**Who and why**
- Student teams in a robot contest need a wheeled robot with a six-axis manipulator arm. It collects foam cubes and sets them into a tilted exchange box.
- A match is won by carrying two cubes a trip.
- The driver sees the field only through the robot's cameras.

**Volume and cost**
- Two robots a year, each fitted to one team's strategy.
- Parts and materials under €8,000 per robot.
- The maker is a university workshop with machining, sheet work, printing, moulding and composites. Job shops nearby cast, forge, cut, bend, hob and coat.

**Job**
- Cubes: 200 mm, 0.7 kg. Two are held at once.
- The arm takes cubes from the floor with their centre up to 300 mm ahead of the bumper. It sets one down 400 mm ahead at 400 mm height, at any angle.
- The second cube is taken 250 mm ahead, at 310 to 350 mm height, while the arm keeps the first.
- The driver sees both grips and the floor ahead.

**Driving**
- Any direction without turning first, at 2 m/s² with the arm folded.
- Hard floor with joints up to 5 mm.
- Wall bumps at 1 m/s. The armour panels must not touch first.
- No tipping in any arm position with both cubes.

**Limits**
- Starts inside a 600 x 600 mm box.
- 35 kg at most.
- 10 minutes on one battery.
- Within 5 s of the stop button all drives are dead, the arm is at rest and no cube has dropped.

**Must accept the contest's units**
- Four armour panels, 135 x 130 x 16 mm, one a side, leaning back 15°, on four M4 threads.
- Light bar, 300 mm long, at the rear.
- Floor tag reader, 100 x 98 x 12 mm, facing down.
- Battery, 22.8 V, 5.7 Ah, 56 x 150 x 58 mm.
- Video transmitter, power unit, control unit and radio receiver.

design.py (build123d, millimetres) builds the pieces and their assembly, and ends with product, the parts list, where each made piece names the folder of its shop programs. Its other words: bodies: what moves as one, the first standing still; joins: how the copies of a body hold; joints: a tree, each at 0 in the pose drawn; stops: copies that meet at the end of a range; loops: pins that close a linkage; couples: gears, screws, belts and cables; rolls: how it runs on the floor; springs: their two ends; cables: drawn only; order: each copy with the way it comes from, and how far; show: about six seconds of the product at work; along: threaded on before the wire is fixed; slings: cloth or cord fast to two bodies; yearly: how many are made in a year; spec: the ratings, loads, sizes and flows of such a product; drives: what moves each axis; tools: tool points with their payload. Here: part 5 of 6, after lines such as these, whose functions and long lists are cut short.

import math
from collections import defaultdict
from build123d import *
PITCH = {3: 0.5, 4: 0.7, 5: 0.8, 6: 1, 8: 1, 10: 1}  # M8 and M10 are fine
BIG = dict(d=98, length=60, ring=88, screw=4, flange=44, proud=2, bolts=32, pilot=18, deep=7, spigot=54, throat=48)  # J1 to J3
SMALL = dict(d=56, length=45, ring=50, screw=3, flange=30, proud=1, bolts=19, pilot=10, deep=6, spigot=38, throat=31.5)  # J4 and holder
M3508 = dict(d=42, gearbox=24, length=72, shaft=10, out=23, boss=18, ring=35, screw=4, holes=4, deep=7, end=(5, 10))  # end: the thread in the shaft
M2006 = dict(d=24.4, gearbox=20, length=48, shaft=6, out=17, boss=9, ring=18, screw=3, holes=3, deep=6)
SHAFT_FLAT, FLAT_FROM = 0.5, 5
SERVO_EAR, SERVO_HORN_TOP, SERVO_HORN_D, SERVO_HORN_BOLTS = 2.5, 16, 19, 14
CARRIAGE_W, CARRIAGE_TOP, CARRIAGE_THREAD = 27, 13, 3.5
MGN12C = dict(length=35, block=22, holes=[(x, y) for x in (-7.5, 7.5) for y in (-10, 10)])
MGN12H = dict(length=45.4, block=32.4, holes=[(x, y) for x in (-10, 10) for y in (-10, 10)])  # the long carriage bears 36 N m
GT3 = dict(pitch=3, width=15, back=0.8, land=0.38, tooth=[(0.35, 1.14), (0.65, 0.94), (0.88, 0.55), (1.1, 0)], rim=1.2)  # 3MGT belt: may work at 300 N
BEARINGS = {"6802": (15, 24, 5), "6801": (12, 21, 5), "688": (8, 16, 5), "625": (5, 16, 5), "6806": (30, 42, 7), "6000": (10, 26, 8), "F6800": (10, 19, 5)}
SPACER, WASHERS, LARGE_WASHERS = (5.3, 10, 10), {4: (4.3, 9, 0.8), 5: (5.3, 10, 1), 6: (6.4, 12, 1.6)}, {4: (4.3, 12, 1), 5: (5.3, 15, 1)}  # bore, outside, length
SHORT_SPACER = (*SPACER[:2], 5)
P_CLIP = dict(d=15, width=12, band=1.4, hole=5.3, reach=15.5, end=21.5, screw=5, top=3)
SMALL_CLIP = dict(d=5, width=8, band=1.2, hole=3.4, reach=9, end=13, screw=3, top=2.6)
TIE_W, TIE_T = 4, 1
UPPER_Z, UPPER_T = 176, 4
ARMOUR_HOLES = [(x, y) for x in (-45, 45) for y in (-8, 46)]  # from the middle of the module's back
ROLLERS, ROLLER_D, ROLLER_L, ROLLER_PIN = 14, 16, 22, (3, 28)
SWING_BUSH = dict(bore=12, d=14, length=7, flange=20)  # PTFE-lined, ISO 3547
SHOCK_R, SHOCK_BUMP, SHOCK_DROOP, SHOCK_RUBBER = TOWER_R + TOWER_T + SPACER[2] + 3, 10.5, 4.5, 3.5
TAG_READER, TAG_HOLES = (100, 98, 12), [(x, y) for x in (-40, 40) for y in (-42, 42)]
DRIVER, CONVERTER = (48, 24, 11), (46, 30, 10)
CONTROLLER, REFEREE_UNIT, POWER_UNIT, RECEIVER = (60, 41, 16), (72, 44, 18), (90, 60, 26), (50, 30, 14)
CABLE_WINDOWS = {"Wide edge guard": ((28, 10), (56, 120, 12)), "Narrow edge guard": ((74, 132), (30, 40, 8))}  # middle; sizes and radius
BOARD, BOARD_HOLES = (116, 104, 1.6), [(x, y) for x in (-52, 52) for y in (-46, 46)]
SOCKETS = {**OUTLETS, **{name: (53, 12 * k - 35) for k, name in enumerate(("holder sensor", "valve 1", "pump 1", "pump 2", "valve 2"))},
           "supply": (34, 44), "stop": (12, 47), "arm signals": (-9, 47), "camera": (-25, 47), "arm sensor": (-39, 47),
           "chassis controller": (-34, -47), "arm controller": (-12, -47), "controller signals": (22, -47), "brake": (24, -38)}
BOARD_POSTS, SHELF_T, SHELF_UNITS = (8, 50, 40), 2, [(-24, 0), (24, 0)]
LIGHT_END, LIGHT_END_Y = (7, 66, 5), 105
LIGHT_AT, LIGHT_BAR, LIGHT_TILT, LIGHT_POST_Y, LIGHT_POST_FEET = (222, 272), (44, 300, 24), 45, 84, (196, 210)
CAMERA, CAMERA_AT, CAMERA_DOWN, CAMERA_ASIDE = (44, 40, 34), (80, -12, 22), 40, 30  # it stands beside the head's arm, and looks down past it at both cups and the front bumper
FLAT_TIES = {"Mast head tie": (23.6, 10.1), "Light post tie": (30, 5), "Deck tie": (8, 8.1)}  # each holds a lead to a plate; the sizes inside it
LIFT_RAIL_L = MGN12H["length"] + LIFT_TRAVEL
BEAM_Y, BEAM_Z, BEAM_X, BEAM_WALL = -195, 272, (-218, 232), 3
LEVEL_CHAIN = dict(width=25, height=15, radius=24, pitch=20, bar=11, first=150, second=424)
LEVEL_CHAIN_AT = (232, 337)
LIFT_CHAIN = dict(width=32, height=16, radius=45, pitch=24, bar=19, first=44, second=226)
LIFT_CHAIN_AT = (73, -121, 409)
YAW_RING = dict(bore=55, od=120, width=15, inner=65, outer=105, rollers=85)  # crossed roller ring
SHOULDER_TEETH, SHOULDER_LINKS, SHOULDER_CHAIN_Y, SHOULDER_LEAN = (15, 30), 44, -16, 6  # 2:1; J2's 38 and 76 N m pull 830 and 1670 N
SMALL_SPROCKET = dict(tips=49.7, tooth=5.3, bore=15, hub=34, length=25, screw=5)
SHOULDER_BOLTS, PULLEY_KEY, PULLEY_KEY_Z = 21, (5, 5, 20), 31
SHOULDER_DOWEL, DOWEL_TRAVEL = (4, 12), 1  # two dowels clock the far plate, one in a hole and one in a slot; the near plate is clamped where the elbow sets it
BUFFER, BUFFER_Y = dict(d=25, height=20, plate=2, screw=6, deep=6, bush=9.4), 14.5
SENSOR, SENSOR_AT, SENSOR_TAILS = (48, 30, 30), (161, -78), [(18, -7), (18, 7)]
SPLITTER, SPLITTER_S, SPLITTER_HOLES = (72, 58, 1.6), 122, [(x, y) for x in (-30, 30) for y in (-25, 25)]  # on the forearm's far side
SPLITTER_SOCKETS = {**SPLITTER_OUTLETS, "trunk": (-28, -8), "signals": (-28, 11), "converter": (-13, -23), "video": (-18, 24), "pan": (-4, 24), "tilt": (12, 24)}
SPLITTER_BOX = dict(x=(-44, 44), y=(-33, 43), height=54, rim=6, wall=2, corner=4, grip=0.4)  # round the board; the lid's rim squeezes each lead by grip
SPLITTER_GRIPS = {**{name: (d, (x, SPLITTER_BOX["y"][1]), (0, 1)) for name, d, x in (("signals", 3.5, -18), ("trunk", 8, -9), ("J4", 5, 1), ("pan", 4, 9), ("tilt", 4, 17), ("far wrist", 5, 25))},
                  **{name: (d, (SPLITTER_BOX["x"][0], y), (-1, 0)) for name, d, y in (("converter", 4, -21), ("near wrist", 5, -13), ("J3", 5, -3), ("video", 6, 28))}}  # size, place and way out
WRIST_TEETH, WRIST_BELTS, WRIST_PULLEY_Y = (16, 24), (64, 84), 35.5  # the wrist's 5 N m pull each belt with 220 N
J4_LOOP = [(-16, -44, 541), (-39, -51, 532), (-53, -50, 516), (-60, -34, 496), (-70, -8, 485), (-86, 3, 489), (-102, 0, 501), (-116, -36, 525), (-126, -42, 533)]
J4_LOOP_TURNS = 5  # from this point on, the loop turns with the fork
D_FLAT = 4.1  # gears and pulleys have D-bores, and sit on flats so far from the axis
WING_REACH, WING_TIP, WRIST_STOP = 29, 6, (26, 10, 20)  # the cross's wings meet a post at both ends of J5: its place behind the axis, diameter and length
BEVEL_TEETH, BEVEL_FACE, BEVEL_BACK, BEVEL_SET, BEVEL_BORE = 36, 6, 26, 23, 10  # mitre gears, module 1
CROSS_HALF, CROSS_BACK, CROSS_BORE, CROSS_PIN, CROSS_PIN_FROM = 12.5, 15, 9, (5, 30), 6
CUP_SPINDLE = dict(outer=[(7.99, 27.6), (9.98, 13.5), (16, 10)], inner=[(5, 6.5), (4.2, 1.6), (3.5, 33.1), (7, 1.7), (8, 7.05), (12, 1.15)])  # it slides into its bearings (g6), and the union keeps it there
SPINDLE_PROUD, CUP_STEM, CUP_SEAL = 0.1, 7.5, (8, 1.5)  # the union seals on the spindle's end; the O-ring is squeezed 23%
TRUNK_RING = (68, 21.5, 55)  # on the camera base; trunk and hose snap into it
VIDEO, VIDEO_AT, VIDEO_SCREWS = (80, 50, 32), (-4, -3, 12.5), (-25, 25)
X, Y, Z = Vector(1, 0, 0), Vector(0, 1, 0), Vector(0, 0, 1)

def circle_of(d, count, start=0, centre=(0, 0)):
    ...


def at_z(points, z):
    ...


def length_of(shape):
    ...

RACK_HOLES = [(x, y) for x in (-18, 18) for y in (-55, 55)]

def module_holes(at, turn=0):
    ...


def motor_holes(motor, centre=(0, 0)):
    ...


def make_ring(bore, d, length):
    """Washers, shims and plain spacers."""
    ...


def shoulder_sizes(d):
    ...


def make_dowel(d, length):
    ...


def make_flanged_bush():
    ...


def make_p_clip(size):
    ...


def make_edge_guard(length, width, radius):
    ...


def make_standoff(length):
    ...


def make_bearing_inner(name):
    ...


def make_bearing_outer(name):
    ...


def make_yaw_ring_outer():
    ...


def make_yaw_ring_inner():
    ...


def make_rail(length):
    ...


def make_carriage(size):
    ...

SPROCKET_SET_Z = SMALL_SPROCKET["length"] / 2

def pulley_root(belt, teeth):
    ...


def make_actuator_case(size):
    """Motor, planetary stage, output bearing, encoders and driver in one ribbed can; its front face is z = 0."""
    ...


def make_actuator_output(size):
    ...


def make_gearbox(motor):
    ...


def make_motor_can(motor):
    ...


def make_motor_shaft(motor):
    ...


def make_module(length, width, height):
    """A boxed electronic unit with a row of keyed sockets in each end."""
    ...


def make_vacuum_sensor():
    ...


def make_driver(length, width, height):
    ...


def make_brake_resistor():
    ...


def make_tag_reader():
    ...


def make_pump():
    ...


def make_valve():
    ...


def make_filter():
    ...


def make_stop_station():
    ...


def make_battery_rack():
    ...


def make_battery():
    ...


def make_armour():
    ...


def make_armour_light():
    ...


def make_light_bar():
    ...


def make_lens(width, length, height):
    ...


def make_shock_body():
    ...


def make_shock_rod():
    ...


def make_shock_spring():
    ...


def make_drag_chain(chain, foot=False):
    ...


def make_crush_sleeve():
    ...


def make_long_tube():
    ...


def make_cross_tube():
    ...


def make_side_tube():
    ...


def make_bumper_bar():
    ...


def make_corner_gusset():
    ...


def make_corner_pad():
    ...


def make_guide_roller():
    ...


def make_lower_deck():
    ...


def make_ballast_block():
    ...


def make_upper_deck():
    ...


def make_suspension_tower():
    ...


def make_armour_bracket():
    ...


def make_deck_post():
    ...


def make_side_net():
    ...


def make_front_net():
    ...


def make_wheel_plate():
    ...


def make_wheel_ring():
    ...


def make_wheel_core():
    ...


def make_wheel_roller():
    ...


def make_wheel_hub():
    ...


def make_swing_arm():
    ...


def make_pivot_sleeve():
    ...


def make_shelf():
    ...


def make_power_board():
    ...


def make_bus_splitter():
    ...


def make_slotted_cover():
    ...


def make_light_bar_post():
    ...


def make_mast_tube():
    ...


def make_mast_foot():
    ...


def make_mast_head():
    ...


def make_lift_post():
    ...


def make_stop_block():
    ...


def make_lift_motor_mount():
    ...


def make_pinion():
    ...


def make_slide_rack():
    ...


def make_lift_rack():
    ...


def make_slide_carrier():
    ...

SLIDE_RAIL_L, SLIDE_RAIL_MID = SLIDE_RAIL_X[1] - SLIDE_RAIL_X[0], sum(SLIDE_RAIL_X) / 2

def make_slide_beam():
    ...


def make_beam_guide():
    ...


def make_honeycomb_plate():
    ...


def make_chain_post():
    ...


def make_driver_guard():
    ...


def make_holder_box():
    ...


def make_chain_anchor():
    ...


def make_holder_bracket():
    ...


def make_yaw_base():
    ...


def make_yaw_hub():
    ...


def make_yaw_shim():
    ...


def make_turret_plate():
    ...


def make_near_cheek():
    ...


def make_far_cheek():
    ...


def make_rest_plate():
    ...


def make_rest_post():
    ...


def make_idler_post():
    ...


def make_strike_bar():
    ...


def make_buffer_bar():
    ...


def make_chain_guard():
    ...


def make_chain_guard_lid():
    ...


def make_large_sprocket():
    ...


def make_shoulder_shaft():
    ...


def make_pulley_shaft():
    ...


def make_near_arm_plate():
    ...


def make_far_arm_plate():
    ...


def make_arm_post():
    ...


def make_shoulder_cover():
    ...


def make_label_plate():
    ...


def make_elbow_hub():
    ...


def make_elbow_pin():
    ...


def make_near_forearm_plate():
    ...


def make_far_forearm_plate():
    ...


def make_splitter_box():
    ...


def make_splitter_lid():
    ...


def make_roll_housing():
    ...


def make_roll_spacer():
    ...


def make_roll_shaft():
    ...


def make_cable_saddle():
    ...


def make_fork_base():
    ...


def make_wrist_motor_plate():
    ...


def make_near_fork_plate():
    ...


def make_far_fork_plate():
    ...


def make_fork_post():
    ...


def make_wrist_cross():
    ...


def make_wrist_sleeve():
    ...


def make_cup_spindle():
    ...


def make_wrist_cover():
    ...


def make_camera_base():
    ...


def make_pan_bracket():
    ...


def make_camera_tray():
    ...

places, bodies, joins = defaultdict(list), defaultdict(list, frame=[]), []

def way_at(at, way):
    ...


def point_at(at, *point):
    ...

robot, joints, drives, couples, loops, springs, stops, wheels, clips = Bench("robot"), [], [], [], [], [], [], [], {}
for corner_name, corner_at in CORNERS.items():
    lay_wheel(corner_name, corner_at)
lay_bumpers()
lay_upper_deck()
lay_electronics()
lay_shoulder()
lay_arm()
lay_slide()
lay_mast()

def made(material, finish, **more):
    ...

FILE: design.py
def bought(name, material, finish, grams, threads=(), **more):
    return {"bought": name, "material": material, "finish": finish, "grams": grams, **({"threads": list(threads)} if threads else {}), **more}


def threads_at(starts, way, d, depth, male=False):
    return [{"male": male, "d": d, "pitch": PITCH[d], "from": [round(v, 3) for v in p], "to": [round(v, 3) for v in Vector(*p) + way * depth]} for p in starts]


def module(name, grams, finish="black plastic"):
    return bought(name, "ABS", finish, grams, threads_at(at_z(module_holes((0, 0)), 0), Z, 3, 6))


def actuator_pieces(kind, name, size, grams):
    ring, d, deep = circle_of(size["ring"], 6), size["screw"], size["deep"]
    return {f"{kind} case": bought(name, "aluminium 6061-T6", BLACK, grams[0], threads_at(at_z(ring, 0), -Z, d, deep) + threads_at(at_z(ring, -size["length"]), Z, d, deep)),
            f"{kind} output": bought(name, "steel", "ground steel", grams[1], threads_at(at_z(circle_of(size["bolts"], 6), size["proud"]), -Z, d, deep + 1))}


def gearmotor_pieces(kind, name, motor, grams):
    return {f"{kind} gearbox": bought(name, "steel", "aluminium", grams[0], threads_at(at_z(motor_holes(motor), 0), -Z, motor["screw"], motor["deep"])),
            f"{kind} motor": bought(name, "steel", BLACK, grams[1]), f"{kind} shaft": bought(name, "steel", "ground steel", grams[2], threads_at([(0, 0, motor["out"])], -Z, *motor["end"]) if "end" in motor else ())}


def set_screw_thread(z, inside, outside, screw):
    return threads_at([(inside, 0, z)], X, screw, outside - inside)


def pulley_piece(teeth, bore, flat, grams):
    name = f"timing pulley 3MGT, {teeth} teeth, for {GT3['width']} wide, D-bore {bore} with {bore / 2 + flat:g} over the flat"
    return bought(name, "aluminium 6061-T6", "aluminium", grams, set_screw_thread(0, flat, round(pulley_root(GT3, teeth), 1), 3))


def screw_piece(piece):
    kind, _, size = piece.split()
    standard = {"Cap": "ISO4762", "Button": "ISO7380", "Countersunk": "ISO10642", "Set": "ISO4026", "Tapping": "TAPPING"}[kind]
    return {"bought": f"{standard} {size}", "finish": "black steel" if kind in ("Cap", "Set") else "#7c7e82 steel"}


def shoulder_piece(d, length, grams):
    thread, run = shoulder_sizes(d)[:2]
    return bought(f"shoulder screw {d} x {length}, M{thread}, 12.9", "alloy steel 12.9", "blackened steel", grams, threads_at([(0, 0, 0)], -Z, thread, run, True))


BLACK = "black anodised"
PLATE, BRIGHT, BENT, PRINTED = made("aluminium 6061-T6", BLACK), made("aluminium 6061-T6", "aluminium"), made("aluminium 5052-H32", BLACK), made("PA12", "black plastic")
RAIL_NAME, SHOCK_NAME = "profile rail MGN12, {:g} long, with {}", "coil-over shock absorber 67 mm, 15 mm stroke, with bump rubber, spring 9 N/mm, free length 44"
ROLLER_NAME = "omni wheel roller 16 x 22, 80A rubber on an oiled sintered bush, with its 3 x 28 steel pin"
ARMOUR_NAME, LIGHT_NAME = "referee armour module AM02 with impact sensor and LED lights, 24 V 2 W", "referee light bar LI01, 24 V 5 W"
BATTERY_NAME, RING_NAME = "smart battery TB48S 22.8 V 5.7 Ah with protection and thermistor, in its latching rack", "bolted crossed roller bearing 55 x 120 x 15, static 29.5 kN"
SERVO_NAME, UNION_NAME = "hobby servo standard 60 g, digital, 180 deg, 2 N m, 5 V, with disc horn", "rotary union, push-in elbow M5 with sealing ring, for 6 mm hose"
ARM_CUP_NAME, HOLDER_CUP_NAME = "bellows suction cup 84 mm, silicone, M8 x 1 stem", "bellows suction cup 66 mm, NBR, M10 x 1 stem with hose tail"
BUFFER_NAME = "rubber buffer mount {d} x {height} M{screw}, two tapped holes".format(**BUFFER)

pieces = {
    **dict.fromkeys(["Lower deck", "Upper deck", "Long tube", "Cross tube", "Side tube", "Bumper bar", "Corner gusset", "Suspension tower", "Deck post", "Wheel plate", "Wheel ring", "Swing arm", "Shelf",
                     "Mast tube", "Lift post", "Lift motor mount", "Slide beam", "Honeycomb plate", "Yaw base", "Yaw hub", "Turret plate", "Near cheek", "Far cheek", "Rest plate", "Rest post", "Buffer bar",
                     "Near arm plate", "Far arm plate", "Near forearm plate", "Far forearm plate", "Roll housing", "Fork base", "Near fork plate", "Far fork plate", "Fork post", "Wrist cross",
                     "Wrist motor plate", "Strike bar"], PLATE),
    **dict.fromkeys(["Crush sleeve", "Wheel hub", "Arm post", "Elbow hub", "Elbow pin", "Roll spacer", "Roll shaft"], BRIGHT),
    **dict.fromkeys(["Armour bracket", "Slide carrier"], BENT),
    **dict.fromkeys(["Corner pad", "Wheel core", "Slotted cover", "Light bar post", "Mast foot", "Mast head", "Stop block", "Beam guide", "Chain post", "Driver guard", "Holder box", "Holder bracket",
                     "Chain anchor", "Splitter box", "Splitter lid", "Shoulder cover", "Camera base", "Pan bracket", "Camera tray"], PRINTED),
    **dict.fromkeys(["Side net", "Front net", "Cable saddle", "Chain guard"], made("PA12", "white plastic")),
    **dict.fromkeys(["Ballast block", "Pinion", "Slide rack", "Lift rack", "Large sprocket", "Idler post"], made("steel C45", "blackened steel")),
    **dict.fromkeys(["Shoulder shaft", "Pulley shaft"], made("aluminium 7075-T6", "aluminium")),
    "Wrist cover": made("PA12", "#bfe030 plastic"),
    **dict.fromkeys(["Guide roller", "Chain guard lid"], made("acetal (POM)", "white plastic")),
    "Label plate": made("ABS", "white plastic"),
    "Wrist sleeve": made("phosphor bronze", "bronze"),
    "Cup spindle": made("stainless steel 303", "stainless steel", threads=threads_at([(0, 0, 0)], Z, *CUP_SPINDLE["inner"][0]) + threads_at([(0, 0, length_of(CUP_SPINDLE) - CUP_SPINDLE["inner"][-1][1])], -Z, *CUP_SPINDLE["inner"][-2])),
    "Yaw shim": made("stainless steel 304", "stainless steel"),
    "Pivot sleeve": made("stainless steel 303", "stainless steel"),
    **dict.fromkeys(["Power board", "Bus splitter"], made("FR4", "green")),
    "Wheel roller": bought(ROLLER_NAME, "PA6", "black rubber", 4.5),
    "Roller pin": bought(ROLLER_NAME, "steel", "ground steel", 1.5),
    **actuator_pieces("Large actuator", "joint actuator 98 x 62, brushless, 9:1 planetary, two encoders, CAN driver, 24 V, 20 N m rated, 40 peak", BIG, (800, 96)),
    **actuator_pieces("Small actuator", "joint actuator 56 x 46, brushless, 10:1 planetary, two encoders, CAN driver, 24 V, 3 N m rated, 7 peak", SMALL, (265, 35)),
    **gearmotor_pieces("M3508", "brushless gear motor M3508, 19:1, with encoder, 24 V, 3 N m", M3508, (150, 197, 18)),
    **gearmotor_pieces("M2006", "brushless gear motor M2006, 36:1, with encoder, 24 V, 1 N m", M2006, (42, 43, 5)),
    "Servo case": bought(SERVO_NAME, "PA6", "black plastic", 58),
    "Servo horn": bought(SERVO_NAME, "aluminium 6061-T6", "aluminium", 4, threads_at(at_z(circle_of(SERVO_HORN_BOLTS, 4, 45), SERVO_HORN_TOP), -Z, 3, 4)),
    "Motor driver C620": bought("brushless motor driver C620, CAN, 24 V 20 A", "ABS", "black plastic", 35),
    "Motor driver C610": bought("brushless motor driver C610, CAN, 24 V 10 A", "ABS", "black plastic", 17),
    "Servo converter": bought("step-down converter module (UBEC), 7 to 35 V in, 5 V 5 A out", "ABS", "black plastic", 25),
    "Brake resistor": bought("wirewound resistor in an aluminium housing, 1.5 ohm, 50 W, 1250 W for a second", "aluminium 6061-T6", "aluminium", 32),
    "Controller": module("robot controller board C, STM32F407 with inertial sensor and two CAN buses, 24 V 2 W", 38),
    "Referee control unit": module("referee main control unit MC02, 24 V 3 W", 90),
    "Referee power unit": module("referee power distribution board PM02 in its case, 24 V 30 A", 200),
    "Radio receiver": module("radio receiver DR16, 2.4 GHz, 5 V", 12),
    "Vacuum sensor": module("digital vacuum sensor, in line, two hose tails, -100 kPa, 24 V, NPN output", 45, "#b4b8bc plastic"),
    "Vacuum pump": module("diaphragm vacuum pump 555, 24 V 12 W, -85 kPa", 290),
    "Vacuum valve": module("three-way solenoid valve, 24 V 3 W", 75),
    "Vacuum filter": module("vacuum filter, 66 mm bowl", 70),
    "Emergency stop": module("emergency stop station, latching, one break contact", 60, "red plastic"),
    "Mast camera": module("camera with its own video sender, lens 120 x 90 degrees, 5 V 2 W", 55),
    "Video transmitter": bought("video transmitter VT02 with camera, 24 V 7 W", "ABS", "dark grey plastic", 135, threads_at([(x, -VIDEO[1] / 2, 4 - VIDEO[2] / 2) for x in VIDEO_SCREWS], Y, 3, 6)),
    "Tag reader": bought("referee field tag reader FI02, 24 V 2 W", "ABS", "black plastic", 95, threads_at(at_z(TAG_HOLES, TAG_READER[2]), -Z, 3, 6)),
    "Battery": bought(BATTERY_NAME, "ABS", "dark grey plastic", 680),
    "Battery rack": bought(BATTERY_NAME, "ABS", "black plastic", 110, threads_at(at_z(RACK_HOLES, 0), Z, 3, 6)),
    "Armour module": bought(ARMOUR_NAME, "PC", "black plastic", 270, threads_at(at_z(ARMOUR_HOLES, 0), Z, 4, 8)),
    "Armour light": bought(ARMOUR_NAME, "PC", "#ff6a5a plastic", 5),
    "Light bar": bought(LIGHT_NAME, "PC", "black plastic", 230, threads_at([(x, y, 0) for x in (-9, 9) for y in (-LIGHT_POST_Y, LIGHT_POST_Y)], Z, 3, 6)),
    "Light bar lens": bought(LIGHT_NAME, "PC", "#ffd8d0 plastic", 50),
    "Light bar end lens": bought(LIGHT_NAME, "PC", "#ffd8d0 plastic", 3),
    "Yaw ring outer": bought(RING_NAME, "bearing steel", "ground steel", 631),
    "Yaw ring inner": bought(RING_NAME, "bearing steel", "ground steel", 369, threads_at(at_z(circle_of(YAW_RING["inner"], 8), 0), Z, 5, YAW_RING["width"])),
    **{f"Bearing {name} {ring} ring": bought(f"ball bearing {name}-ZZ, {b} x {d} x {w}", "bearing steel", "ground steel", round((d * d - b * b) * w * share, 1))
       for name, (b, d, w) in BEARINGS.items() for ring, share in (("outer", 0.0028), ("inner", 0.0015))},
    "Lift rail": bought(RAIL_NAME.format(LIFT_RAIL_L, "one long carriage"), "bearing steel", "ground steel", 69),
    "Slide rail": bought(RAIL_NAME.format(SLIDE_RAIL_L, "two carriages"), "bearing steel", "ground steel", 254),
    **{f"{name} carriage": bought(RAIL_NAME.format(length, count), "bearing steel", "ground steel", grams, threads_at(at_z(size["holes"], CARRIAGE_TOP), -Z, 3, CARRIAGE_THREAD))
       for name, length, count, size, grams in (("Lift", LIFT_RAIL_L, "one long carriage", MGN12H, 54), ("Slide", SLIDE_RAIL_L, "two carriages", MGN12C, 34))},
    "Level drag chain": bought("drag chain 10 x 20, R24", "PA6", "black plastic", 130),
    "Lift drag chain": bought("drag chain 10 x 28, R45", "PA6", "dark grey plastic", 110),
    "Shock body": bought(SHOCK_NAME, "aluminium 6061-T6", BLACK, 16),
    "Shock rod": bought(SHOCK_NAME, "steel", "ground steel", 7),
    "Shock spring": bought(SHOCK_NAME, "spring steel", "zinc steel", 7),
    "Shock bump rubber": bought(SHOCK_NAME, "rubber NBR", "black rubber", 0.4),
    "Shoulder chain": bought(f"roller chain 06B-1, simplex, {SHOULDER_LINKS} pitches, with connecting link", "steel", "blackened steel", 172),
    **{f"{side} wrist belt": bought(f"timing belt 3MGT, {GT3['width']} wide, {3 * teeth} long", "rubber", "black rubber", 8, flexible=True) for side, teeth in zip(("Near", "Far"), WRIST_BELTS)},
    "Small sprocket": bought("sprocket 06B-1, 15 teeth, bore 15, keyway 5", "steel C45", "blackened steel", 165, set_screw_thread(SPROCKET_SET_Z, 9.8, SMALL_SPROCKET["hub"] / 2, SMALL_SPROCKET["screw"])),
    "Pulley 3M 16": pulley_piece(WRIST_TEETH[0], M2006["shaft"], M2006["shaft"] / 2 - SHAFT_FLAT, 7),
    "Pulley 3M 24": pulley_piece(WRIST_TEETH[1], BEVEL_BORE, D_FLAT, 16),
    "Mitre gear": bought("mitre gear, module 1, 36 teeth, D-bore 10 with 9.1 over the flat", "steel C45", "blackened steel", 43, set_screw_thread(BEVEL_SET, D_FLAT, 9, 3)),
    "Arm cup": bought(ARM_CUP_NAME, "silicone", "white silicone", 38, flexible=True),
    "Arm cup plate": bought(ARM_CUP_NAME, "aluminium 6061-T6", BLACK, 32, threads_at([(0, 0, 0)], -Z, 8, CUP_STEM, True)),
    "Holder cup": bought(HOLDER_CUP_NAME, "rubber NBR", "black rubber", 22, flexible=True),
    "Holder cup collar": bought(HOLDER_CUP_NAME, "aluminium 6061-T6", "aluminium", 40, threads_at([(0, 0, 0)], -Z, 10, 13, True)),
    "Rotary union stem": bought(UNION_NAME, "brass", "nickel", 4, threads_at([(0, 0, 0)], -Z, 5, 5, True)),
    "Rotary union elbow": bought(UNION_NAME, "PBT", "black plastic", 3),
    "Cup nut": {"bought": "ISO4035 M10x1"},
    "Nut M4": {"bought": "ISO4032 M4"},
    "Reach buffer plate": bought(BUFFER_NAME, "steel", "zinc steel", 8.4, threads_at([(0, 0, 0)], Z, BUFFER["screw"], BUFFER["deep"])),
    "Reach buffer rubber": bought(BUFFER_NAME, "rubber NR", "black rubber", 8.8),
    "Rest buffer": bought("rubber sleeve 9.6 x 16 x 14", "rubber NR", "black rubber", 2),
    "Flanged bush": bought("flanged composite bush {bore} x {d} x {length}, flange {flange}".format(**SWING_BUSH), "mild steel strip with sintered bronze and PTFE lining", "tin-plated steel", 3.4),
    **{name: bought(f"hardened dowel pin {d} m6 x {l}, steel, ISO 8734", "hardened steel, 60 HRC", "ground steel", grams) for name, (d, l), grams in (("Cross pin", CROSS_PIN, 4.6), ("Dowel pin", SHOULDER_DOWEL, 1.2))},
    "O-ring": {"bought": "ORING {}x{}".format(*CUP_SEAL)},
    "Cable clip": bought("nylon P-clip 15 mm, 12 wide, M5, black", "PA6", "black plastic", 1.6),
    "Small cable clip": bought("nylon P-clip 5 mm, 8 wide, M3, black", "PA6", "black plastic", 0.4),
    "Wrist stop": bought("aluminium round standoff M4 x 20, female, outside 10", "aluminium 6061-T6", BLACK, 3.6, threads_at([(0, 0, 0)], Z, 4, WRIST_STOP[2])),
    **{name: bought(f"edge protector strip for 4 mm sheet, {2 * (w + l)} long", "rubber EPDM", "black rubber", round((w + l) / 25), flexible=True) for name, (_, (w, l, _)) in CABLE_WINDOWS.items()},
    "Hole plug": bought("hole plug 10 mm", "PA6", "light grey plastic", 1),
    "Cable tie": bought("cable tie 4 x 350", "PA6", "white plastic", 2, flexible=True),
    **dict.fromkeys(["Upper mast tie", *FLAT_TIES, "Harness tie", "Elbow tie", "White chain tie"], bought("cable tie 4 x 150", "PA6", "white plastic", 1, flexible=True)),
    **dict.fromkeys(["Blue chain tie", "Blue harness tie"], bought("cable tie 4 x 150", "PA6", "#4a90e0 plastic", 1, flexible=True)),
    "Lower mast tie": bought("cable tie 4 x 150", "PA6", "black plastic", 1, flexible=True),
    **{f"Spacer M5x{l}": bought(f"aluminium round spacer M5 x {l}, plain, outside {d}", "aluminium 6061-T6", "aluminium", 0.15 * l) for _, d, l in (SPACER, SHORT_SPACER)},
    "Shim 30x35x1": bought("shim ring 30 x 35 x 1", "steel", "ground steel", 2),
    **{f"Large washer M{d}": bought(f"large washer ISO7093 M{d}", "stainless steel 304", "stainless steel", 1) for d in LARGE_WASHERS},
    **{f"Washer M{d}": {"bought": f"ISO7089 M{d}"} for d in WASHERS},
    "Key 5x5": bought("parallel key DIN 6885 A {} x {} x {}".format(*PULLEY_KEY), "steel C45", "ground steel", 4),
    **{f"Shoulder screw {d}x{l}": shoulder_piece(d, l, g) for d, l, g in ((5, 25, 6), (5, 6, 3))},
    **{f"Standoff M3x{l}": bought(f"hexagon standoff M3 x {l}, male and female", "brass", "brass", round(l * 0.2, 1), threads_at([(0, 0, 0)], -Z, 3, 6, True) + threads_at([(0, 0, l)], -Z, 3, 6.5)) for l in BOARD_POSTS},
    **{f"Lock nut M{d}": {"bought": f"ISO10511 M{d}"} for d in (4, 5, 6)},
}
pieces = {name: pieces.get(name) or screw_piece(name) for name in places}
pieces = {name: entry if "bought" in entry else {"folder": name.lower().replace(" ", "_"), **entry} for name, entry in pieces.items()}


# ================================================================ cables and hoses
JACKET, WRAP, HOSE, RED, GREY = "black rubber", "#d4d6dc plastic", "#4a78c0 plastic", "red plastic", "grey plastic"
BODY_OF = {copy: body for body, names in bodies.items() for copy in names}


def plug(copy, point, way):
    """A cable's end at a point of a copy, which it leaves along way."""
    piece, number = copy.rsplit("-", 1)
    at = places[piece][int(number) - 1]
    return [(BODY_OF[copy], point_at(at, *point), way_at(at, way))]


def module_plug(copy, size, end, aside=0):
    return plug(copy, (end * (size[0] / 2 - 4), aside, size[2] / 2), end * X)


def motor_plug(copy, motor):
    return plug(copy, (0, motor["d"] / 2 - 4, 5.5 - motor["length"]), Y)


def actuator_plug(copy, size):
    return plug(copy, (0, size["d"] / 2 - 6, 6.5 - size["length"]), Y)


def socket(name, rise, aside=0):
    """A plug on the power board, from the board's face to where its lead may bend."""
    x, y = SOCKETS[name]
    return [end for h in (0, rise) for end in plug("Power board-1", (x + aside, y, BOARD[2] + h), Z)]


def splitter_socket(name, rise):
    return [end for h in (0, rise) for end in plug("Bus splitter-1", (*SPLITTER_SOCKETS[name], SPLITTER[2] + h), Z)]


def in_grip(name, out=1):
    """A point in the clamp between the splitter's box and its lid."""
    _, at, way = SPLITTER_GRIPS[name]
    return plug("Splitter box-1", Vector(*at, SPLITTER_BOX["height"]) - Vector(way) * SPLITTER_BOX["wall"] / 2, out * Vector(way))


def into(spots):
    """A plug at a lead's far end."""
    face, (body, back, way) = spots
    return [(body, back, [-v for v in way]), face]


def in_clip(name, way, aside=0, up=0):
    """A point in a clip's ring, from the ring's middle."""
    size = SMALL_CLIP if clips[name].startswith("Small") else P_CLIP
    return plug(clips[name], (aside, 0, size["d"] / 2 + size["band"] + up), way * Y)


def in_ring(aside, up):
    s, y, h = TRUNK_RING
    return plug("Camera base-1", (s + P_CLIP["width"] / 2, y + aside, h + up), X)


def in_tie(copy, x, y, way=1):
    return plug(copy, (x, y, TIE_W / 2 * (copy[:-2] in FLAT_TIES)), way * Z)


def via(body, *points):
    return [(body, p, None) for p in points]


def in_lift_chain(aside):
    (x, y, z), r = LIFT_CHAIN_AT, LIFT_CHAIN["radius"]
    return [(body, (x + aside, y + dy, h), way) for body, dy, h, way in (("frame", r, UPPER_Z - 2, Z), ("frame", r, z, Z), ("lift", 0, z + r, -Y), ("lift", -r, z, -Z), ("lift", -r, z - LIFT_CHAIN["first"] + 6, -Z))]


def in_level_chain(aside):
    (x, z), r = LEVEL_CHAIN_AT, LEVEL_CHAIN["radius"]
    return [(body, (x + dx, BEAM_Y + aside, z + dz), way) for body, dx, dz, way in (("lift", 4 - LEVEL_CHAIN["first"], -r, X), ("lift", 0, -r, X), ("lift", r, 0, Z), ("slide", 0, r, -X), ("slide", 4 - LEVEL_CHAIN["second"], r, -X))]


def headed(run):
    """Gives each free point the mean way of its two legs."""
    spots = [(body, Vector(*p), way and Vector(*way)) for body, p, way in run]
    legs = [(b[1] - a[1]).normalized() for a, b in zip(spots, spots[1:])]
    return [(body, p, way or (legs[k - 1] + legs[k]).normalized()) for k, (body, p, way) in enumerate(spots)]


def bundled(run, aside, up):
    """A lead's way beside the middle line of a harness, which doesn't twist."""
    line = headed(run)
    top, before, spots = Z, X * math.copysign(1, line[0][2].X), []
    for body, p, way in line:
        top, before = top - (before + way) * top.dot(way) / (1 + before.dot(way)), way
        spots.append((body, p + top * up + way.cross(top) * aside, way))
    return spots


def lead(d, finish, *runs):
    *spots, (body, end, out) = headed([spot for run in runs for spot in run])
    return {"d": d, "finish": finish, "through": [[body, [round(v, 2) for v in p], [round(v, 3) for v in way]] for body, p, way in (*spots, (body, end, -out))]}


# The free loops between the clips, over 390 mm across J1 and 230 across J2; their points are listed on the links, though none holds them
# At +150 degrees J1 winds its loop half round the yaw ring, which takes 340 mm
OVER_J1 = in_clip("deck", 1) + via("frame", (-135, 135, 190), (-185, 156, 190), (-232, 155, 192), (-264, 125, 203), (-265, 82, 220)) + via("turret", (-236, 54, 237), (-184, 48, 248)) + in_clip("cheek", -1)
OVER_J2 = (OVER_J1 + via("turret", (-77, 48, 247), (-58, 51, 259), (-50, 53, 284), (-56, 54, 302), (-91, 54, 327))
           + via("upper arm", (-105, 54, 346), (-106, 54, 368)) + in_clip("far arm", 1))
# Beyond the near fork clip the hose lies in a free bow of 220 mm under the fork; J5 takes 140 with the cup down and 190 with it up
OVER_J4 = in_clip("forearm", 1) + via("forearm", *J4_LOOP[:J4_LOOP_TURNS]) + via("fork", *J4_LOOP[J4_LOOP_TURNS:]) + in_clip("near fork", 1)

# Rails. 24 V: the battery (22.8 V, with its own protection) through the referee power unit to the power board's XT60 and 30 A fuse. The controllers hold the drives' sum under 25 A.
#   24 V logic, 2 A fuse: both controllers, both vacuum sensors, the 5 V converter, the stop button and the coils of K1 and K2.
#   24 V air, a 2 A fuse for each cup: its pump and its valve. This rail stays on after a stop.
#   24 V video, 1 A fuse: by a core of the arm's signal lead to the splitter, for the video transmitter. This rail too stays on.
#   24 V feed: three transistors start both drive rails softly and break their current, so that K1 and K2 (30 A) close dead. Each rail has two breaks in series.
#   24 V chassis, through K1: a fuse and an XT30 (15 A, 30 at a peak) for each wheel (15 A), lift and slide (7 A) and the holder (5 A), on leads of 1.5 mm2 with a CAN pair.
#   24 V arm, through K2: the same for J1 and J2 (15 A). The trunk (20 A fuse, XT60, 2.5 mm2) goes to the splitter, which has fuses for J3 (15 A), J4 (5 A), each wrist driver (7 A) and the servo converter (2 A).
#   24 V referee: from the power unit (2 A) to its control unit, the light bar, the tag reader and the chain of four armour modules.
#   5 V: the board's converter (0.5 A) for the mast camera and the 3.3 V of timers and pull-ups, the servo converter (5 A) for the servos, and the arm controller's for the receiver.
# Chassis controller, CAN 1: a C620 driver for each wheel, the lift and the slide, each with one lead for phases and encoder to its M3508; the holder's actuator.
#   It has the operator's commands by a serial link from the arm controller.
# Arm controller, CAN 2: J1 and J2 from the board; J3, J4 and the two C610 drivers of the M2006 wrist motors from the splitter. The actuators hold their own drivers and encoders.
#   By its signal lead it works the soft start, relays, pumps and valves at 3.3 V, reads both vacuum sensors, the stop button, the feed and both drive rails, and sends the servos' pulses.
# Zero: lift, slide and J5 run against their stops at low current. J6 needs none: the cup is round, and its angle counts from each grip.
# Driving without cubes: the holder's cup stands upright, and J3 holds the forearm 20 degrees up with the arm's cup level, so that both stay behind the front pads.
# Tipping, with both cubes, on the inner roller rows and with the springs' 1.5 degrees of pitch. From the joints' angles the controllers let wheels and arm together use 60% of the righting moment.
#   Folded, it is at least 35 N m or 4.5 m/s2, and the wheels get 2.7. Arm and slide right out, it is 18 N m, 2.6 m/s2 or 2.4 J: the wheels get 1.2 m/s2 and 0.28 m/s, J2 and J3 2 N m over their weight's torque.
# Stop, by the button or at a low battery: the wheels brake, the lift runs down onto its stop in 0.3 s, and the arm folds onto its rest buffers in 2.5 s, within that torque. The board's timers then cut the chassis after 2 s
#   and the arm after 4 s, whatever the controllers do. The rest contacts put the chassis on the brake resistor (17 A at most) and the arm on 0.23 ohms (15 A at most).
#   No drive has a holding brake: if the battery is pulled, the arm sinks at some 80 degrees a second, onto its buffers or, from far out, with the cup onto the floor.
#   The drives come back only on the operator's reset, and not if a transistor has shorted or a contact has welded.
# Air: cup, sensor, filter, three-way valve, pump, once for each cup. A valve lets air in only while it has current; without, the pump's check valves hold the vacuum.
cables = [
    lead(8, WRAP, socket("arm", 20), via("frame", (108, 34, 226), (92, 34, 235), (59, 37, 229), (17, 56, 221), (-9, 94, 202), (-43, 120, 194)), bundled(OVER_J2, 0, 3.3),
         via("upper arm", (-51, 53, 411), (-34, 29, 420), (-38, -21, 425), (-31, -43, 438), (-11, -52, 453)), in_tie("Blue harness tie-2", -1.8, 0), in_clip("near arm", -1, 0, 1),
         via("upper arm", (88, -45, 457)), in_tie("Elbow tie-1", -3, 0), via("forearm", (151, -20, 503), (141, -26, 551), (108, -21, 578), (86, -19, 585)), in_ring(0, 1.5),
         via("forearm", (2, -11, 597), (-9, 12, 608), (-4, 63, 615)), in_grip("trunk", -1), via("forearm", (-3, 88, 547), (0, 77, 533)), into(splitter_socket("trunk", 19))),  # arm trunk, board to the splitter
    lead(3.5, WRAP, socket("arm signals", 12), via("frame", (117, 54, 216), (92, 66, 213), (40, 87, 198), (-10, 119, 193), (-55, 127, 187)), bundled(OVER_J2, 5.5, 1.2),
         via("upper arm", (-54, 39, 397), (-53, 7, 391), (-34, -43, 419), (-16, -44, 446)), in_tie("Blue harness tie-2", 4, 0), in_clip("near arm", -1, -5.4, -1), via("upper arm", (95, -44, 451)), in_tie("Elbow tie-1", 0.9, -4.9),
         via("forearm", (144, -26, 495), (140, -15, 543), (110, -18, 569), (76, -22, 575)), in_ring(0, -4.5), via("forearm", (12, -11, 586), (7, 17, 588), (10, 68, 601)),
         in_grip("signals", -1), via("forearm", (1, 80, 555)), into(splitter_socket("signals", 12))),  # CAN and servo pulses, beside the trunk

    lead(6, HOSE, plug("Vacuum filter-2", (-36, 6, 14), -X), via("frame", (226, 64, 177), (200, 45, 161), (72, 51, 162), (28, 70, 165), (-16, 118, 168), (-46, 124, 178)), bundled(OVER_J2, 3, -3),
         via("upper arm", (-63, 40, 397), (-42, 17, 404), (-19, -15, 412), (20, -33, 416)), plug("Vacuum sensor-2", (18, 7, 40), Z)),  # vacuum to the arm sensor
    lead(3, JACKET, socket("arm sensor", 12), via("frame", (90, 43, 213), (66, 37, 211), (18, 57, 199), (-19, 85, 191), (-48, 115, 190)), bundled(OVER_J2, -5.5, 1.7),
         via("upper arm", (-50, 42, 403), (-40, 25, 425), (-1, 20, 433), (31, 21, 433)), module_plug("Vacuum sensor-2", SENSOR, 1)),  # arm vacuum sensor
    lead(6, JACKET, socket("J2", 20), via("frame", (81, 31, 224), (67, 28, 231), (34, 29, 222), (4, 60, 190), (-19, 101, 183), (-53, 120, 186)), bundled(OVER_J1, -3, -3),
         via("turret", (-74, 46, 241), (-45, 40, 240), (-19, 21, 231), (-12, -23, 228), (-11, -66, 228), (-22, -82, 233)), actuator_plug("Large actuator case-2", BIG)),  # J2
    lead(6, HOSE, plug("Vacuum sensor-2", (18, -7, 40), Z), via("upper arm", (72, -24, 431), (107, -22, 452)), in_tie("Elbow tie-1", 4, 0),
         via("forearm", (158, -18, 501), (151, -30, 547), (122, -35, 572), (77, -43, 573), (34, -55, 561)), bundled(OVER_J4, 0, 2.7),
         via("fork", (-181, -32, 542), (-190, -5, 541), (-185, 40, 535), (-207, 56, 537), (-232, 42, 542), (-237, 10, 553)), plug("Rotary union elbow-1", (17, 0, 12.5), X)),  # vacuum to the arm cup
    lead(5, WRAP, splitter_socket("near wrist", 20), via("forearm", (-35, 83, 530), (-17, 89, 524)), in_grip("near wrist"), via("forearm", (39, 70, 517), (29, 29, 524), (35, -11, 521), (24, -35, 540)),
         bundled(OVER_J4, 0, -3), via("fork", (-163, -36, 551), (-169, -40, 567), (-166, -33, 602)), plug("Motor driver C610-2", (-11, 0, 3.5), -X)),  # near wrist driver, with its loop for J4
    lead(5, JACKET, splitter_socket("far wrist", 20), via("forearm", (-43, 82, 563)), in_grip("far wrist"), via("forearm", (-32, 69, 613), (-23, 27, 598), (-31, 8, 594)),
         plug("Cable saddle-1", (0, 0, 17), -Y), via("forearm", (-68, 10, 596), (-74, 32, 578), (-81, 39, 537)),
         via("fork", (-97, 54, 533), (-106, 63, 552), (-97, 46, 583), (-107, 29, 590)), in_clip("far fork", -1), via("fork", (-159, 21, 593), (-172, 21, 613)),
         plug("Motor driver C610-1", (-11, 0, 3.5), -X)),  # far wrist driver, with its loop for J4 beyond the saddle
    lead(5, WRAP, splitter_socket("J3", 20), via("forearm", (-11, 81, 533), (-2, 87, 533)), in_grip("J3"), via("forearm", (60, 66, 553), (80, 47, 575), (115, 31, 590), (138, 12, 577)), actuator_plug("Large actuator case-3", BIG)),  # J3
    lead(5, WRAP, splitter_socket("J4", 20), via("forearm", (-17, 79, 556)), in_grip("J4"), via("forearm", (-8, 67, 606), (5, 34, 598), (12, 14, 588)), actuator_plug("Small actuator case-1", SMALL)),  # J4
    lead(4, JACKET, splitter_socket("converter", 16), via("forearm", (-12, 79, 516)), in_grip("converter"), via("forearm", (39, 83, 523), (38, 62, 554), (37, 46, 577)), plug("Servo converter-1", (0, 0, CONVERTER[2]), Z)),  # servo converter
    lead(4, WRAP, plug("Motor driver C610-2", (-11, -14, 3.5), -X), via("fork", (-156, -43, 599), (-163, -34, 568), (-174, -30, 540), (-199, -7, 542)),
         motor_plug("M2006 motor-1", M2006)),  # near wrist motor
    lead(4, JACKET, plug("Motor driver C610-1", (-11, 12, 3.5), -X), via("fork", (-168, 29, 617), (-160, 12, 615), (-165, -10, 593)), motor_plug("M2006 motor-2", M2006)),  # far wrist motor
    lead(4, WRAP, splitter_socket("pan", 12), via("forearm", (-22, 79, 566)), in_grip("pan"), via("forearm", (-19, 70, 608), (-15, 9, 601), (4, -32, 587), (37, -31, 575)), plug("Servo case-1", (-14, -10, -21), -Y)),  # pan servo
    lead(4, WRAP, splitter_socket("tilt", 12), via("forearm", (-33, 78, 569)), in_grip("tilt"), via("forearm", (-33, 57, 612), (-13, 18, 599), (13, -13, 602), (35, -34, 598)), via("camera pan", (69, -48, 591), (102, -52, 608), (102, -59, 626)),
         plug("Servo case-2", (10, 0, -18), X)),  # tilt servo
    lead(6, WRAP, splitter_socket("video", 12), via("forearm", (5, 79, 564)), in_grip("video"), via("forearm", (63, 79, 567), (84, 61, 589), (108, 35, 598)),
         via("camera pan", (130, -16, 589), (132, -43, 597), (125, -55, 617), (114, -46, 638)), plug("Video transmitter-1", (-30, 25, 2), Y)),  # video transmitter
    lead(6, JACKET, plug("Vacuum sensor-1", (18, 7, 40), Z), via("frame", (23, -188, 153), (58, -136, 139)), in_lift_chain(-10), via("lift", (58, -185, 328)), in_level_chain(-1),
         via("slide", (-211, -195, 370), (-218, -185, 385), (-209, -171, 396), (-185, -160, 392), (-155, -162, 360), (-159, -160, 339), (-216, -148, 313)),
         plug("Holder cup collar-1", (0, 0, -22), -Z)),  # vacuum to the holder cup
    lead(5, JACKET, socket("holder", 20), via("frame", (68, -35, 231), (41, -36, 215), (42, -39, 165), (53, -51, 147), (64, -66, 150)), in_lift_chain(-4), via("lift", (63, -193, 329)),
         in_level_chain(-7.5), via("slide", (-215, -202, 351)), actuator_plug("Small actuator case-2", SMALL)),  # holder actuator, through both drag chains
    lead(5, GREY, socket("slide", 20), via("frame", (66, -17, 232), (40, -20, 214), (48, -28, 161), (60, -45, 144), (71, -64, 150)), in_lift_chain(1.5),
         via("lift", (76, -155, 328), (96, -155, 280), (110, -165, 222), (104, -172, 210), (89, -180, 206), (40, -186, 215), (-20, -184, 234), (-49, -183, 233), (-80, -181, 215), (-102, -173, 209), (-125, -167, 223)),
         plug("Motor driver C620-6", (-24, 6, 5.5), -X)),  # slide driver
    lead(5, WRAP, plug("Motor driver C620-6", (-24, -6, 5.5), -X), via("lift", (-161, -171, 211), (-177, -196, 195), (-176, -234, 191)), motor_plug("M3508 motor-6", M3508)),  # slide motor
    lead(4, RED, plug("Battery rack-1", (-31, -25, 13), -X), via("frame", (74, 128, 174), (53, 163, 125), (33, 213, 104)),
         module_plug("Referee power unit-1", POWER_UNIT, 1, -9)),  # battery to the referee power unit, plus
    lead(4, RED, module_plug("Referee power unit-1", POWER_UNIT, -1, -9), via("frame", (24, 77, 108), (82, 49, 134), (134, 3, 152), (163, -2, 161), (169, -7, 196), (158, 1, 215), (162, 28, 232)),
         into(socket("supply", 20, -3.6))),  # referee power unit to the board, plus
    lead(4, JACKET, plug("Battery rack-1", (-31, -15, 13), -X), via("frame", (73, 137, 174), (55, 174, 127), (42, 213, 105)),
         module_plug("Referee power unit-1", POWER_UNIT, 1, -19)),  # battery to the referee power unit, minus
    lead(4, JACKET, module_plug("Referee power unit-1", POWER_UNIT, -1, -19), via("frame", (31, 84, 99), (76, 41, 136), (134, 12, 157), (162, 2, 164), (171, -2, 191), (174, 5, 222), (173, 30, 228)),
         into(socket("supply", 20, 3.6))),  # referee power unit to the board, minus
    lead(2.5, RED, socket("brake", 16, 2.5), via("frame", (168, -34, 216), (178, -25, 212), (172, -22, 176), (183, -35, 164)), plug("Brake resistor-1", (32, -1.2, 7.5), -Y)),  # brake resistor, plus
    lead(2.5, JACKET, socket("brake", 16, -2.5), via("frame", (164, -30, 222), (172, -17, 209), (171, -20, 174), (158, -33, 157), (126, -45, 166)), plug("Brake resistor-1", (-32, -1.2, 7.5), -Y)),  # brake resistor, minus
    lead(4, JACKET, socket("stop", 12), via("frame", (120, 58, 224), (94, 79, 214), (78, 106, 201)), plug("Emergency stop-1", (22, 0, 12), X)),  # stop button
    lead(5, JACKET, socket("rear right", 20), via("frame", (99, 24, 232), (65, 23, 223), (36, 23, 204), (22, 22, 160)), plug("Motor driver C620-1", (-14, 0, 11), Z)),  # rear right driver
    lead(5, JACKET, plug("Motor driver C620-1", (14, 4, 11), Z), via("frame", (65, 59, 132)), motor_plug("M3508 motor-1", M3508)),  # rear right motor
    lead(5, JACKET, socket("front right", 20), via("frame", (101, 4, 230), (62, 9, 230), (33, 11, 206), (23, 14, 148)), plug("Motor driver C620-2", (14, 0, 11), Z)),  # front right driver
    lead(5, JACKET, plug("Motor driver C620-2", (-14, 4, 11), Z), via("frame", (-65, 59, 132)), motor_plug("M3508 motor-2", M3508)),  # front right motor
    lead(5, JACKET, socket("front left", 20), via("frame", (102, -29, 230), (62, -26, 228), (34, -27, 204), (7, -26, 160)), plug("Motor driver C620-3", (14, 0, 11), Z)),  # front left driver
    lead(5, JACKET, plug("Motor driver C620-3", (-14, -4, 11), Z), via("frame", (-65, -59, 132)), motor_plug("M3508 motor-3", M3508)),  # front left motor
    lead(5, JACKET, socket("rear left", 20), via("frame", (101, -11, 231), (60, -4, 234), (30, -32, 211), (26, -25, 159)), plug("Motor driver C620-4", (-14, 0, 11), Z)),  # rear left driver
    lead(5, JACKET, plug("Motor driver C620-4", (14, -4, 11), Z), via("frame", (65, -59, 132)), motor_plug("M3508 motor-4", M3508)),  # rear left motor
    lead(5, JACKET, socket("lift", 20), via("frame", (72, -1, 229), (40, -2, 218), (33, -21, 160), (20, -60, 123), (-11, -90, 118)), plug("Motor driver C620-5", (14, 0, 11), Z)),  # lift driver
    lead(5, JACKET, plug("Motor driver C620-5", (-14, 0, 11), Z), via("frame", (-31, -129, 103), (-33, -109, 111), (-25, -91, 113), (-15, -83, 121)), motor_plug("M3508 motor-5", M3508)),  # lift motor
    lead(6, JACKET, socket("J1", 20), via("frame", (64, 19, 236), (32, 20, 219), (37, 6, 162), (0, -31, 135), (-28, -36, 128)), actuator_plug("Large actuator case-1", BIG)),  # J1
    lead(3, JACKET, socket("pump 1", 12), via("frame", (179, -13, 214), (165, -17, 208), (169, -18, 178), (163, -19, 168), (132, -22, 158), (124, -24, 127)),
         plug("Vacuum pump-1", (-50, 0, 36), -X)),  # pump 1
    lead(3, JACKET, socket("valve 1", 12), via("frame", (178, -24, 215), (164, -26, 209), (169, -25, 179), (161, -24, 162), (126, -18, 152)), plug("Vacuum valve-1", (8, 0, 44), Z)),  # valve 1
    lead(6, HOSE, plug("Vacuum pump-1", (33, 10, 62), Z), via("frame", (164, -40, 171)), plug("Vacuum valve-1", (-14, -5, 28), Z)),  # pump 1 to its valve
    lead(3, JACKET, socket("pump 2", 12), via("frame", (180, -5, 214), (168, -14, 207), (173, -12, 182), (167, 7, 160), (137, 22, 148), (124, 24, 128)), plug("Vacuum pump-2", (-50, 0, 36), -X)),  # pump 2
    lead(3, JACKET, socket("valve 2", 12), via("frame", (178, 14, 231), (158, 4, 211), (168, -14, 183), (154, 14, 166), (122, 26, 152)), plug("Vacuum valve-2", (8, 0, 44), Z)),  # valve 2
    lead(6, HOSE, plug("Vacuum pump-2", (33, 10, 62), Z), via("frame", (202, 25, 168), (164, 16, 149)), plug("Vacuum valve-2", (-14, -5, 28), Z)),  # pump 2 to its valve
    lead(6, HOSE, plug("Vacuum valve-2", (-14, 5, 28), Z), via("frame", (191, 46, 150), (234, 63, 172)), plug("Vacuum filter-2", (-36, -6, 14), -X)),  # valve 2 to the arm filter
    lead(6, HOSE, plug("Vacuum valve-1", (-14, 5, 28), Z), via("frame", (35, -71, 149), (37, -96, 158)), plug("Vacuum filter-1", (-36, -6, 14), -X)),  # valve 1 to the holder filter
    lead(6, HOSE, plug("Vacuum filter-1", (-36, 6, 14), -X), via("frame", (44, -126, 156), (36, -165, 143), (22, -209, 140)), plug("Vacuum sensor-1", (18, -7, 40), Z)),  # holder filter to its sensor
    lead(3, JACKET, socket("holder sensor", 12), via("frame", (179, -32, 214), (165, -30, 208), (169, -32, 177), (141, -49, 149), (77, -78, 115), (54, -136, 121), (43, -195, 104)),
         module_plug("Vacuum sensor-1", SENSOR, 1)),  # holder vacuum sensor
    lead(4, JACKET, socket("chassis controller", 12), via("frame", (112, -41, 242)), module_plug("Controller-1", CONTROLLER, -1)),  # chassis controller
    lead(4, JACKET, socket("arm controller", 12), via("frame", (133, -46, 221), (147, -43, 241)), module_plug("Controller-2", CONTROLLER, -1, 8)),  # arm controller
    lead(5, GREY, socket("controller signals", 12), via("frame", (160, -47, 216), (165, -43, 240)), module_plug("Controller-2", CONTROLLER, -1, -8)),  # switches, sensors and servo pulses
    lead(3, JACKET, module_plug("Controller-1", CONTROLLER, 1), via("frame", (130, 42, 250)), module_plug("Controller-2", CONTROLLER, 1, 10)),  # link between the controllers
    lead(3, JACKET, module_plug("Controller-2", CONTROLLER, 1), via("frame", (158, 50, 269)), module_plug("Radio receiver-1", RECEIVER, 1)),  # receiver
    lead(4, JACKET, module_plug("Referee power unit-1", POWER_UNIT, -1, 2), via("frame", (41, 40, 180), (67, 34, 219), (97, 42, 238), (126, 41, 265), (156, 41, 326)),
         plug("Referee control unit-1", (24, 0, 18), Z)),  # referee control unit
    lead(4, JACKET, module_plug("Referee power unit-1", POWER_UNIT, -1, 10), via("frame", (6, 65, 111), (65, 24, 145), (208, -40, 162), (228, -65, 189)), in_tie("Light post tie-1", 12.9, 0), via("frame", (228, -71, 239), (216, -55, 259)),
         plug("Light bar-1", (0, -50, 0), -Z)),  # light bar
    lead(4, JACKET, module_plug("Referee power unit-1", POWER_UNIT, -1, 18), via("frame", (16, 72, 116), (46, 51, 109), (74, 15, 81)), plug("Tag reader-1", (50, 0, 6), X)),  # tag reader
    lead(4, JACKET, module_plug("Referee power unit-1", POWER_UNIT, 1, 10), plug("Armour module-2", (0, 5, 0), -Z)),  # far armour
    lead(4, JACKET, plug("Armour module-2", (20, 5, 0), -Z), via("frame", (-27, 229, 132), (-54, 185, 127), (-175, 61, 127), (-222, 30, 131)), plug("Armour module-3", (-20, 5, 0), -Z)),  # armour module 3
    lead(4, JACKET, plug("Armour module-3", (20, 5, 0), -Z), via("frame", (-232, -26, 133), (-182, -57, 128), (-68, -168, 126), (-33, -217, 130)),
         plug("Armour module-4", (-20, 5, 0), -Z)),  # armour module 4
    lead(4, GREY, plug("Armour module-4", (20, 5, 0), -Z), via("frame", (37, -231, 138), (76, -214, 175), (114, -200, 185)), in_tie("Deck tie-1", 0, -2),
         via("frame", (187, -184, 184), (222, -140, 183), (227, -90, 157), (225, -37, 135)), plug("Armour module-1", (-20, 5, 0), -Z)),  # armour module 1
    lead(3, JACKET, socket("camera", 12),
         via("frame", (104, 62, 226), (70, 85, 210), (30, 150, 190), (-40, 176, 186), (-88, 196, 206), (-108, 200, 300), (-102, 198, 539), (-108, 200, 616), (-107, 198, 712), (-119, 200, 810), (-118, 200, 829), (-125, 188, 868), (-139, 190, 897), (-144, 204, 922), (-139, 214, 945), (-139, 220, 974), (-121, 214, 991)),
         in_tie("Mast head tie-1", -5, -3.5), via("frame", (-69, 227, 993), (-46, 230, 980), (-25, 228, 981), (-20, 227, 993), (-29, 228, 1004), (-54, 226, 1005)), plug("Mast camera-1", (9, CAMERA[1] / 2, 4), Y)),  # mast camera
]


def copies(name, piece):
    return [at * piece for at in places[name]]


if __name__ == "__main__":
    assembly = Compound(children=[
        *copies("Long tube", make_long_tube()),  # Long tube
        *copies("Cross tube", make_cross_tube()),  # Cross tube
        *copies("Crush sleeve", make_crush_sleeve()),  # Crush sleeve
        *copies("Lower deck", make_lower_deck()),  # Lower deck
        *copies("Ballast block", make_ballast_block()),  # Ballast block
        *copies("Suspension tower", make_suspension_tower()),  # Suspension tower
        *copies("Wheel core", make_wheel_core()),  # Wheel core
        *copies("Wheel plate", make_wheel_plate()),  # Wheel plate
        *copies("Wheel ring", make_wheel_ring()),  # Wheel ring
        *copies("Wheel hub", make_wheel_hub()),  # Wheel hub
        *copies("Swing arm", make_swing_arm()),  # Swing arm
        *copies("Pivot sleeve", make_pivot_sleeve()),  # Pivot sleeve
        *copies("Side tube", make_side_tube()),  # Side tube
        *copies("Armour bracket", make_armour_bracket()),  # Armour bracket
        *copies("Bumper bar", make_bumper_bar()),  # Bumper bar
        *copies("Corner gusset", make_corner_gusset()),  # Corner gusset
        *copies("Guide roller", make_guide_roller()),  # Guide roller
        *copies("Deck post", make_deck_post()),  # Deck post
        *copies("Corner pad", make_corner_pad()),  # Corner pad
        *copies("Side net", make_side_net()),  # Side net
        *copies("Upper deck", make_upper_deck()),  # Upper deck
        *copies("Yaw base", make_yaw_base()),  # Yaw base
        *copies("Yaw shim", make_yaw_shim()),  # Yaw shim
        *copies("Yaw hub", make_yaw_hub()),  # Yaw hub
        *copies("Lift post", make_lift_post()),  # Lift post
        *copies("Stop block", make_stop_block()),  # Stop block
        *copies("Lift motor mount", make_lift_motor_mount()),  # Lift motor mount
        *copies("Pinion", make_pinion()),  # Pinion
        *copies("Light bar post", make_light_bar_post()),  # Light bar post
        *copies("Power board", make_power_board()),  # Power board
        *copies("Shelf", make_shelf()),  # Shelf
        *copies("Slotted cover", make_slotted_cover()),  # Slotted cover
        *copies("Near cheek", make_near_cheek()),  # Near cheek
        *copies("Chain guard", make_chain_guard()),  # Chain guard
        *copies("Pulley shaft", make_pulley_shaft()),  # Pulley shaft
        *copies("Shoulder shaft", make_shoulder_shaft()),  # Shoulder shaft
        *copies("Large sprocket", make_large_sprocket()),  # Large sprocket
        *copies("Idler post", make_idler_post()),  # Idler post
        *copies("Chain guard lid", make_chain_guard_lid()),  # Chain guard lid
        *copies("Buffer bar", make_buffer_bar()),  # Buffer bar
        *copies("Far cheek", make_far_cheek()),  # Far cheek
        *copies("Turret plate", make_turret_plate()),  # Turret plate
        *copies("Rest post", make_rest_post()),  # Rest post
        *copies("Rest plate", make_rest_plate()),  # Rest plate
        *copies("Far arm plate", make_far_arm_plate()),  # Far arm plate
        *copies("Arm post", make_arm_post()),  # Arm post
        *copies("Strike bar", make_strike_bar()),  # Strike bar
        *copies("Roll housing", make_roll_housing()),  # Roll housing
        *copies("Roll spacer", make_roll_spacer()),  # Roll spacer
        *copies("Roll shaft", make_roll_shaft()),  # Roll shaft
        *copies("Fork base", make_fork_base()),  # Fork base
        *copies("Cable saddle", make_cable_saddle()),  # Cable saddle
        *copies("Far forearm plate", make_far_forearm_plate()),  # Far forearm plate
        *copies("Splitter box", make_splitter_box()),  # Splitter box
        *copies("Splitter lid", make_splitter_lid()),  # Splitter lid
        *copies("Bus splitter", make_bus_splitter()),  # Bus splitter
        *copies("Camera base", make_camera_base()),  # Camera base
        *copies("Pan bracket", make_pan_bracket()),  # Pan bracket
        *copies("Camera tray", make_camera_tray()),  # Camera tray
        *copies("Near forearm plate", make_near_forearm_plate()),  # Near forearm plate
        *copies("Elbow pin", make_elbow_pin()),  # Elbow pin
        *copies("Elbow hub", make_elbow_hub()),  # Elbow hub
        *copies("Wrist cross", make_wrist_cross()),  # Wrist cross
        *copies("Cup spindle", make_cup_spindle()),  # Cup spindle
        *copies("Wrist sleeve", make_wrist_sleeve()),  # Wrist sleeve
        *copies("Fork post", make_fork_post()),  # Fork post
        *copies("Near fork plate", make_near_fork_plate()),  # Near fork plate
        *copies("Wrist motor plate", make_wrist_motor_plate()),  # Wrist motor plate
        *copies("Far fork plate", make_far_fork_plate()),  # Far fork plate
        *copies("Wrist cover", make_wrist_cover()),  # Wrist cover
        *copies("Near arm plate", make_near_arm_plate()),  # Near arm plate
        *copies("Shoulder cover", make_shoulder_cover()),  # Shoulder cover
        *copies("Label plate", make_label_plate()),  # Label plate
        *copies("Slide beam", make_slide_beam()),  # Slide beam
        *copies("Slide rack", make_slide_rack()),  # Slide rack
        *copies("Slide carrier", make_slide_carrier()),  # Slide carrier
        *copies("Lift rack", make_lift_rack()),  # Lift rack
        *copies("Driver guard", make_driver_guard()),  # Driver guard
        *copies("Beam guide", make_beam_guide()),  # Beam guide
        *copies("Honeycomb plate", make_honeycomb_plate()),  # Honeycomb plate
        *copies("Chain post", make_chain_post()),  # Chain post
        *copies("Holder box", make_holder_box()),  # Holder box
        *copies("Chain anchor", make_chain_anchor()),  # Chain anchor
        *copies("Holder bracket", make_holder_bracket()),  # Holder bracket
        *copies("Front net", make_front_net()),  # Front net
        *copies("Mast tube", make_mast_tube()),  # Mast tube
        *copies("Mast foot", make_mast_foot()),  # Mast foot
        *copies("Mast head", make_mast_head()),  # Mast head
        *copies("Tag reader", make_tag_reader()),  # Tag reader
        *copies("Brake resistor", make_brake_resistor()),  # Brake resistor
        *copies("Vacuum pump", make_pump()),  # Vacuum pump
        *copies("Vacuum valve", make_valve()),  # Vacuum valve
        *copies("Referee power unit", make_module(*POWER_UNIT)),  # Referee power unit
        *copies("Vacuum sensor", make_vacuum_sensor()),  # Vacuum sensor
        *copies("Motor driver C620", make_driver(*DRIVER)),  # Motor driver C620
        *copies("Wheel roller", make_wheel_roller()),  # Wheel roller
        *copies("Roller pin", make_dowel(*ROLLER_PIN)),  # Roller pin
        *copies("Flanged bush", make_flanged_bush()),  # Flanged bush
        *copies("M3508 gearbox", make_gearbox(M3508)),  # M3508 gearbox
        *copies("M3508 motor", make_motor_can(M3508)),  # M3508 motor
        *copies("M3508 shaft", make_motor_shaft(M3508)),  # M3508 shaft
        *copies("Bearing 6802 outer ring", make_bearing_outer("6802")),  # Bearing 6802 outer ring
        *copies("Bearing 6802 inner ring", make_bearing_inner("6802")),  # Bearing 6802 inner ring
        *copies("Washer M6", make_ring(*WASHERS[6])),  # Washer M6
        *copies("Large washer M4", make_ring(*LARGE_WASHERS[4])),  # Large washer M4
        *copies("Shock body", make_shock_body()),  # Shock body
        *copies("Shock rod", make_shock_rod()),  # Shock rod
        *copies("Shock spring", make_shock_spring()),  # Shock spring
        *copies("Shock bump rubber", make_ring(3, 11, SHOCK_RUBBER)),  # Shock bump rubber
        *copies("Spacer M5x10", make_ring(*SPACER)),  # Spacer M5x10
        *copies("Spacer M5x5", make_ring(*SHORT_SPACER)),  # Spacer M5x5
        *copies("Wrist stop", make_ring(4, *WRIST_STOP[1:])),  # Wrist stop
        *copies("Washer M5", make_ring(*WASHERS[5])),  # Washer M5
        *copies("Washer M4", make_ring(*WASHERS[4])),  # Washer M4
        *copies("Armour module", make_armour()),  # Armour module
        *copies("Armour light", make_armour_light()),  # Armour light
        *copies("Large washer M5", make_ring(*LARGE_WASHERS[5])),  # Large washer M5
        *copies("Wide edge guard", make_edge_guard(*CABLE_WINDOWS["Wide edge guard"][1])),  # Wide edge guard
        *copies("Narrow edge guard", make_edge_guard(*CABLE_WINDOWS["Narrow edge guard"][1])),  # Narrow edge guard
        *copies("Cable clip", make_p_clip(P_CLIP)),  # Cable clip
        *copies("Small cable clip", make_p_clip(SMALL_CLIP)),  # Small cable clip
        *copies("Large actuator case", make_actuator_case(BIG)),  # Large actuator case
        *copies("Large actuator output", make_actuator_output(BIG)),  # Large actuator output
        *copies("Yaw ring outer", make_yaw_ring_outer()),  # Yaw ring outer
        *copies("Yaw ring inner", make_yaw_ring_inner()),  # Yaw ring inner
        *copies("Lift rail", make_rail(LIFT_RAIL_L)),  # Lift rail
        *copies("Lift carriage", make_carriage(MGN12H)),  # Lift carriage
        *copies("Bearing 625 outer ring", make_bearing_outer("625")),  # Bearing 625 outer ring
        *copies("Bearing 625 inner ring", make_bearing_inner("625")),  # Bearing 625 inner ring
        *copies("Vacuum filter", make_filter()),  # Vacuum filter
        *copies("Light bar", make_light_bar()),  # Light bar
        *copies("Light bar lens", make_lens(LIGHT_BAR[0] - 10, LIGHT_BAR[1] - 24, 5)),  # Light bar lens
        *copies("Light bar end lens", make_lens(*LIGHT_END)),  # Light bar end lens
        *copies("Emergency stop", make_stop_station()),  # Emergency stop
        *copies("Battery rack", make_battery_rack()),  # Battery rack
        *copies("Battery", make_battery()),  # Battery
        *copies("Lift drag chain", make_drag_chain(LIFT_CHAIN, True)),  # Lift drag chain
        *copies("Standoff M3x8", make_standoff(8)),  # Standoff M3x8
        *copies("Standoff M3x50", make_standoff(50)),  # Standoff M3x50
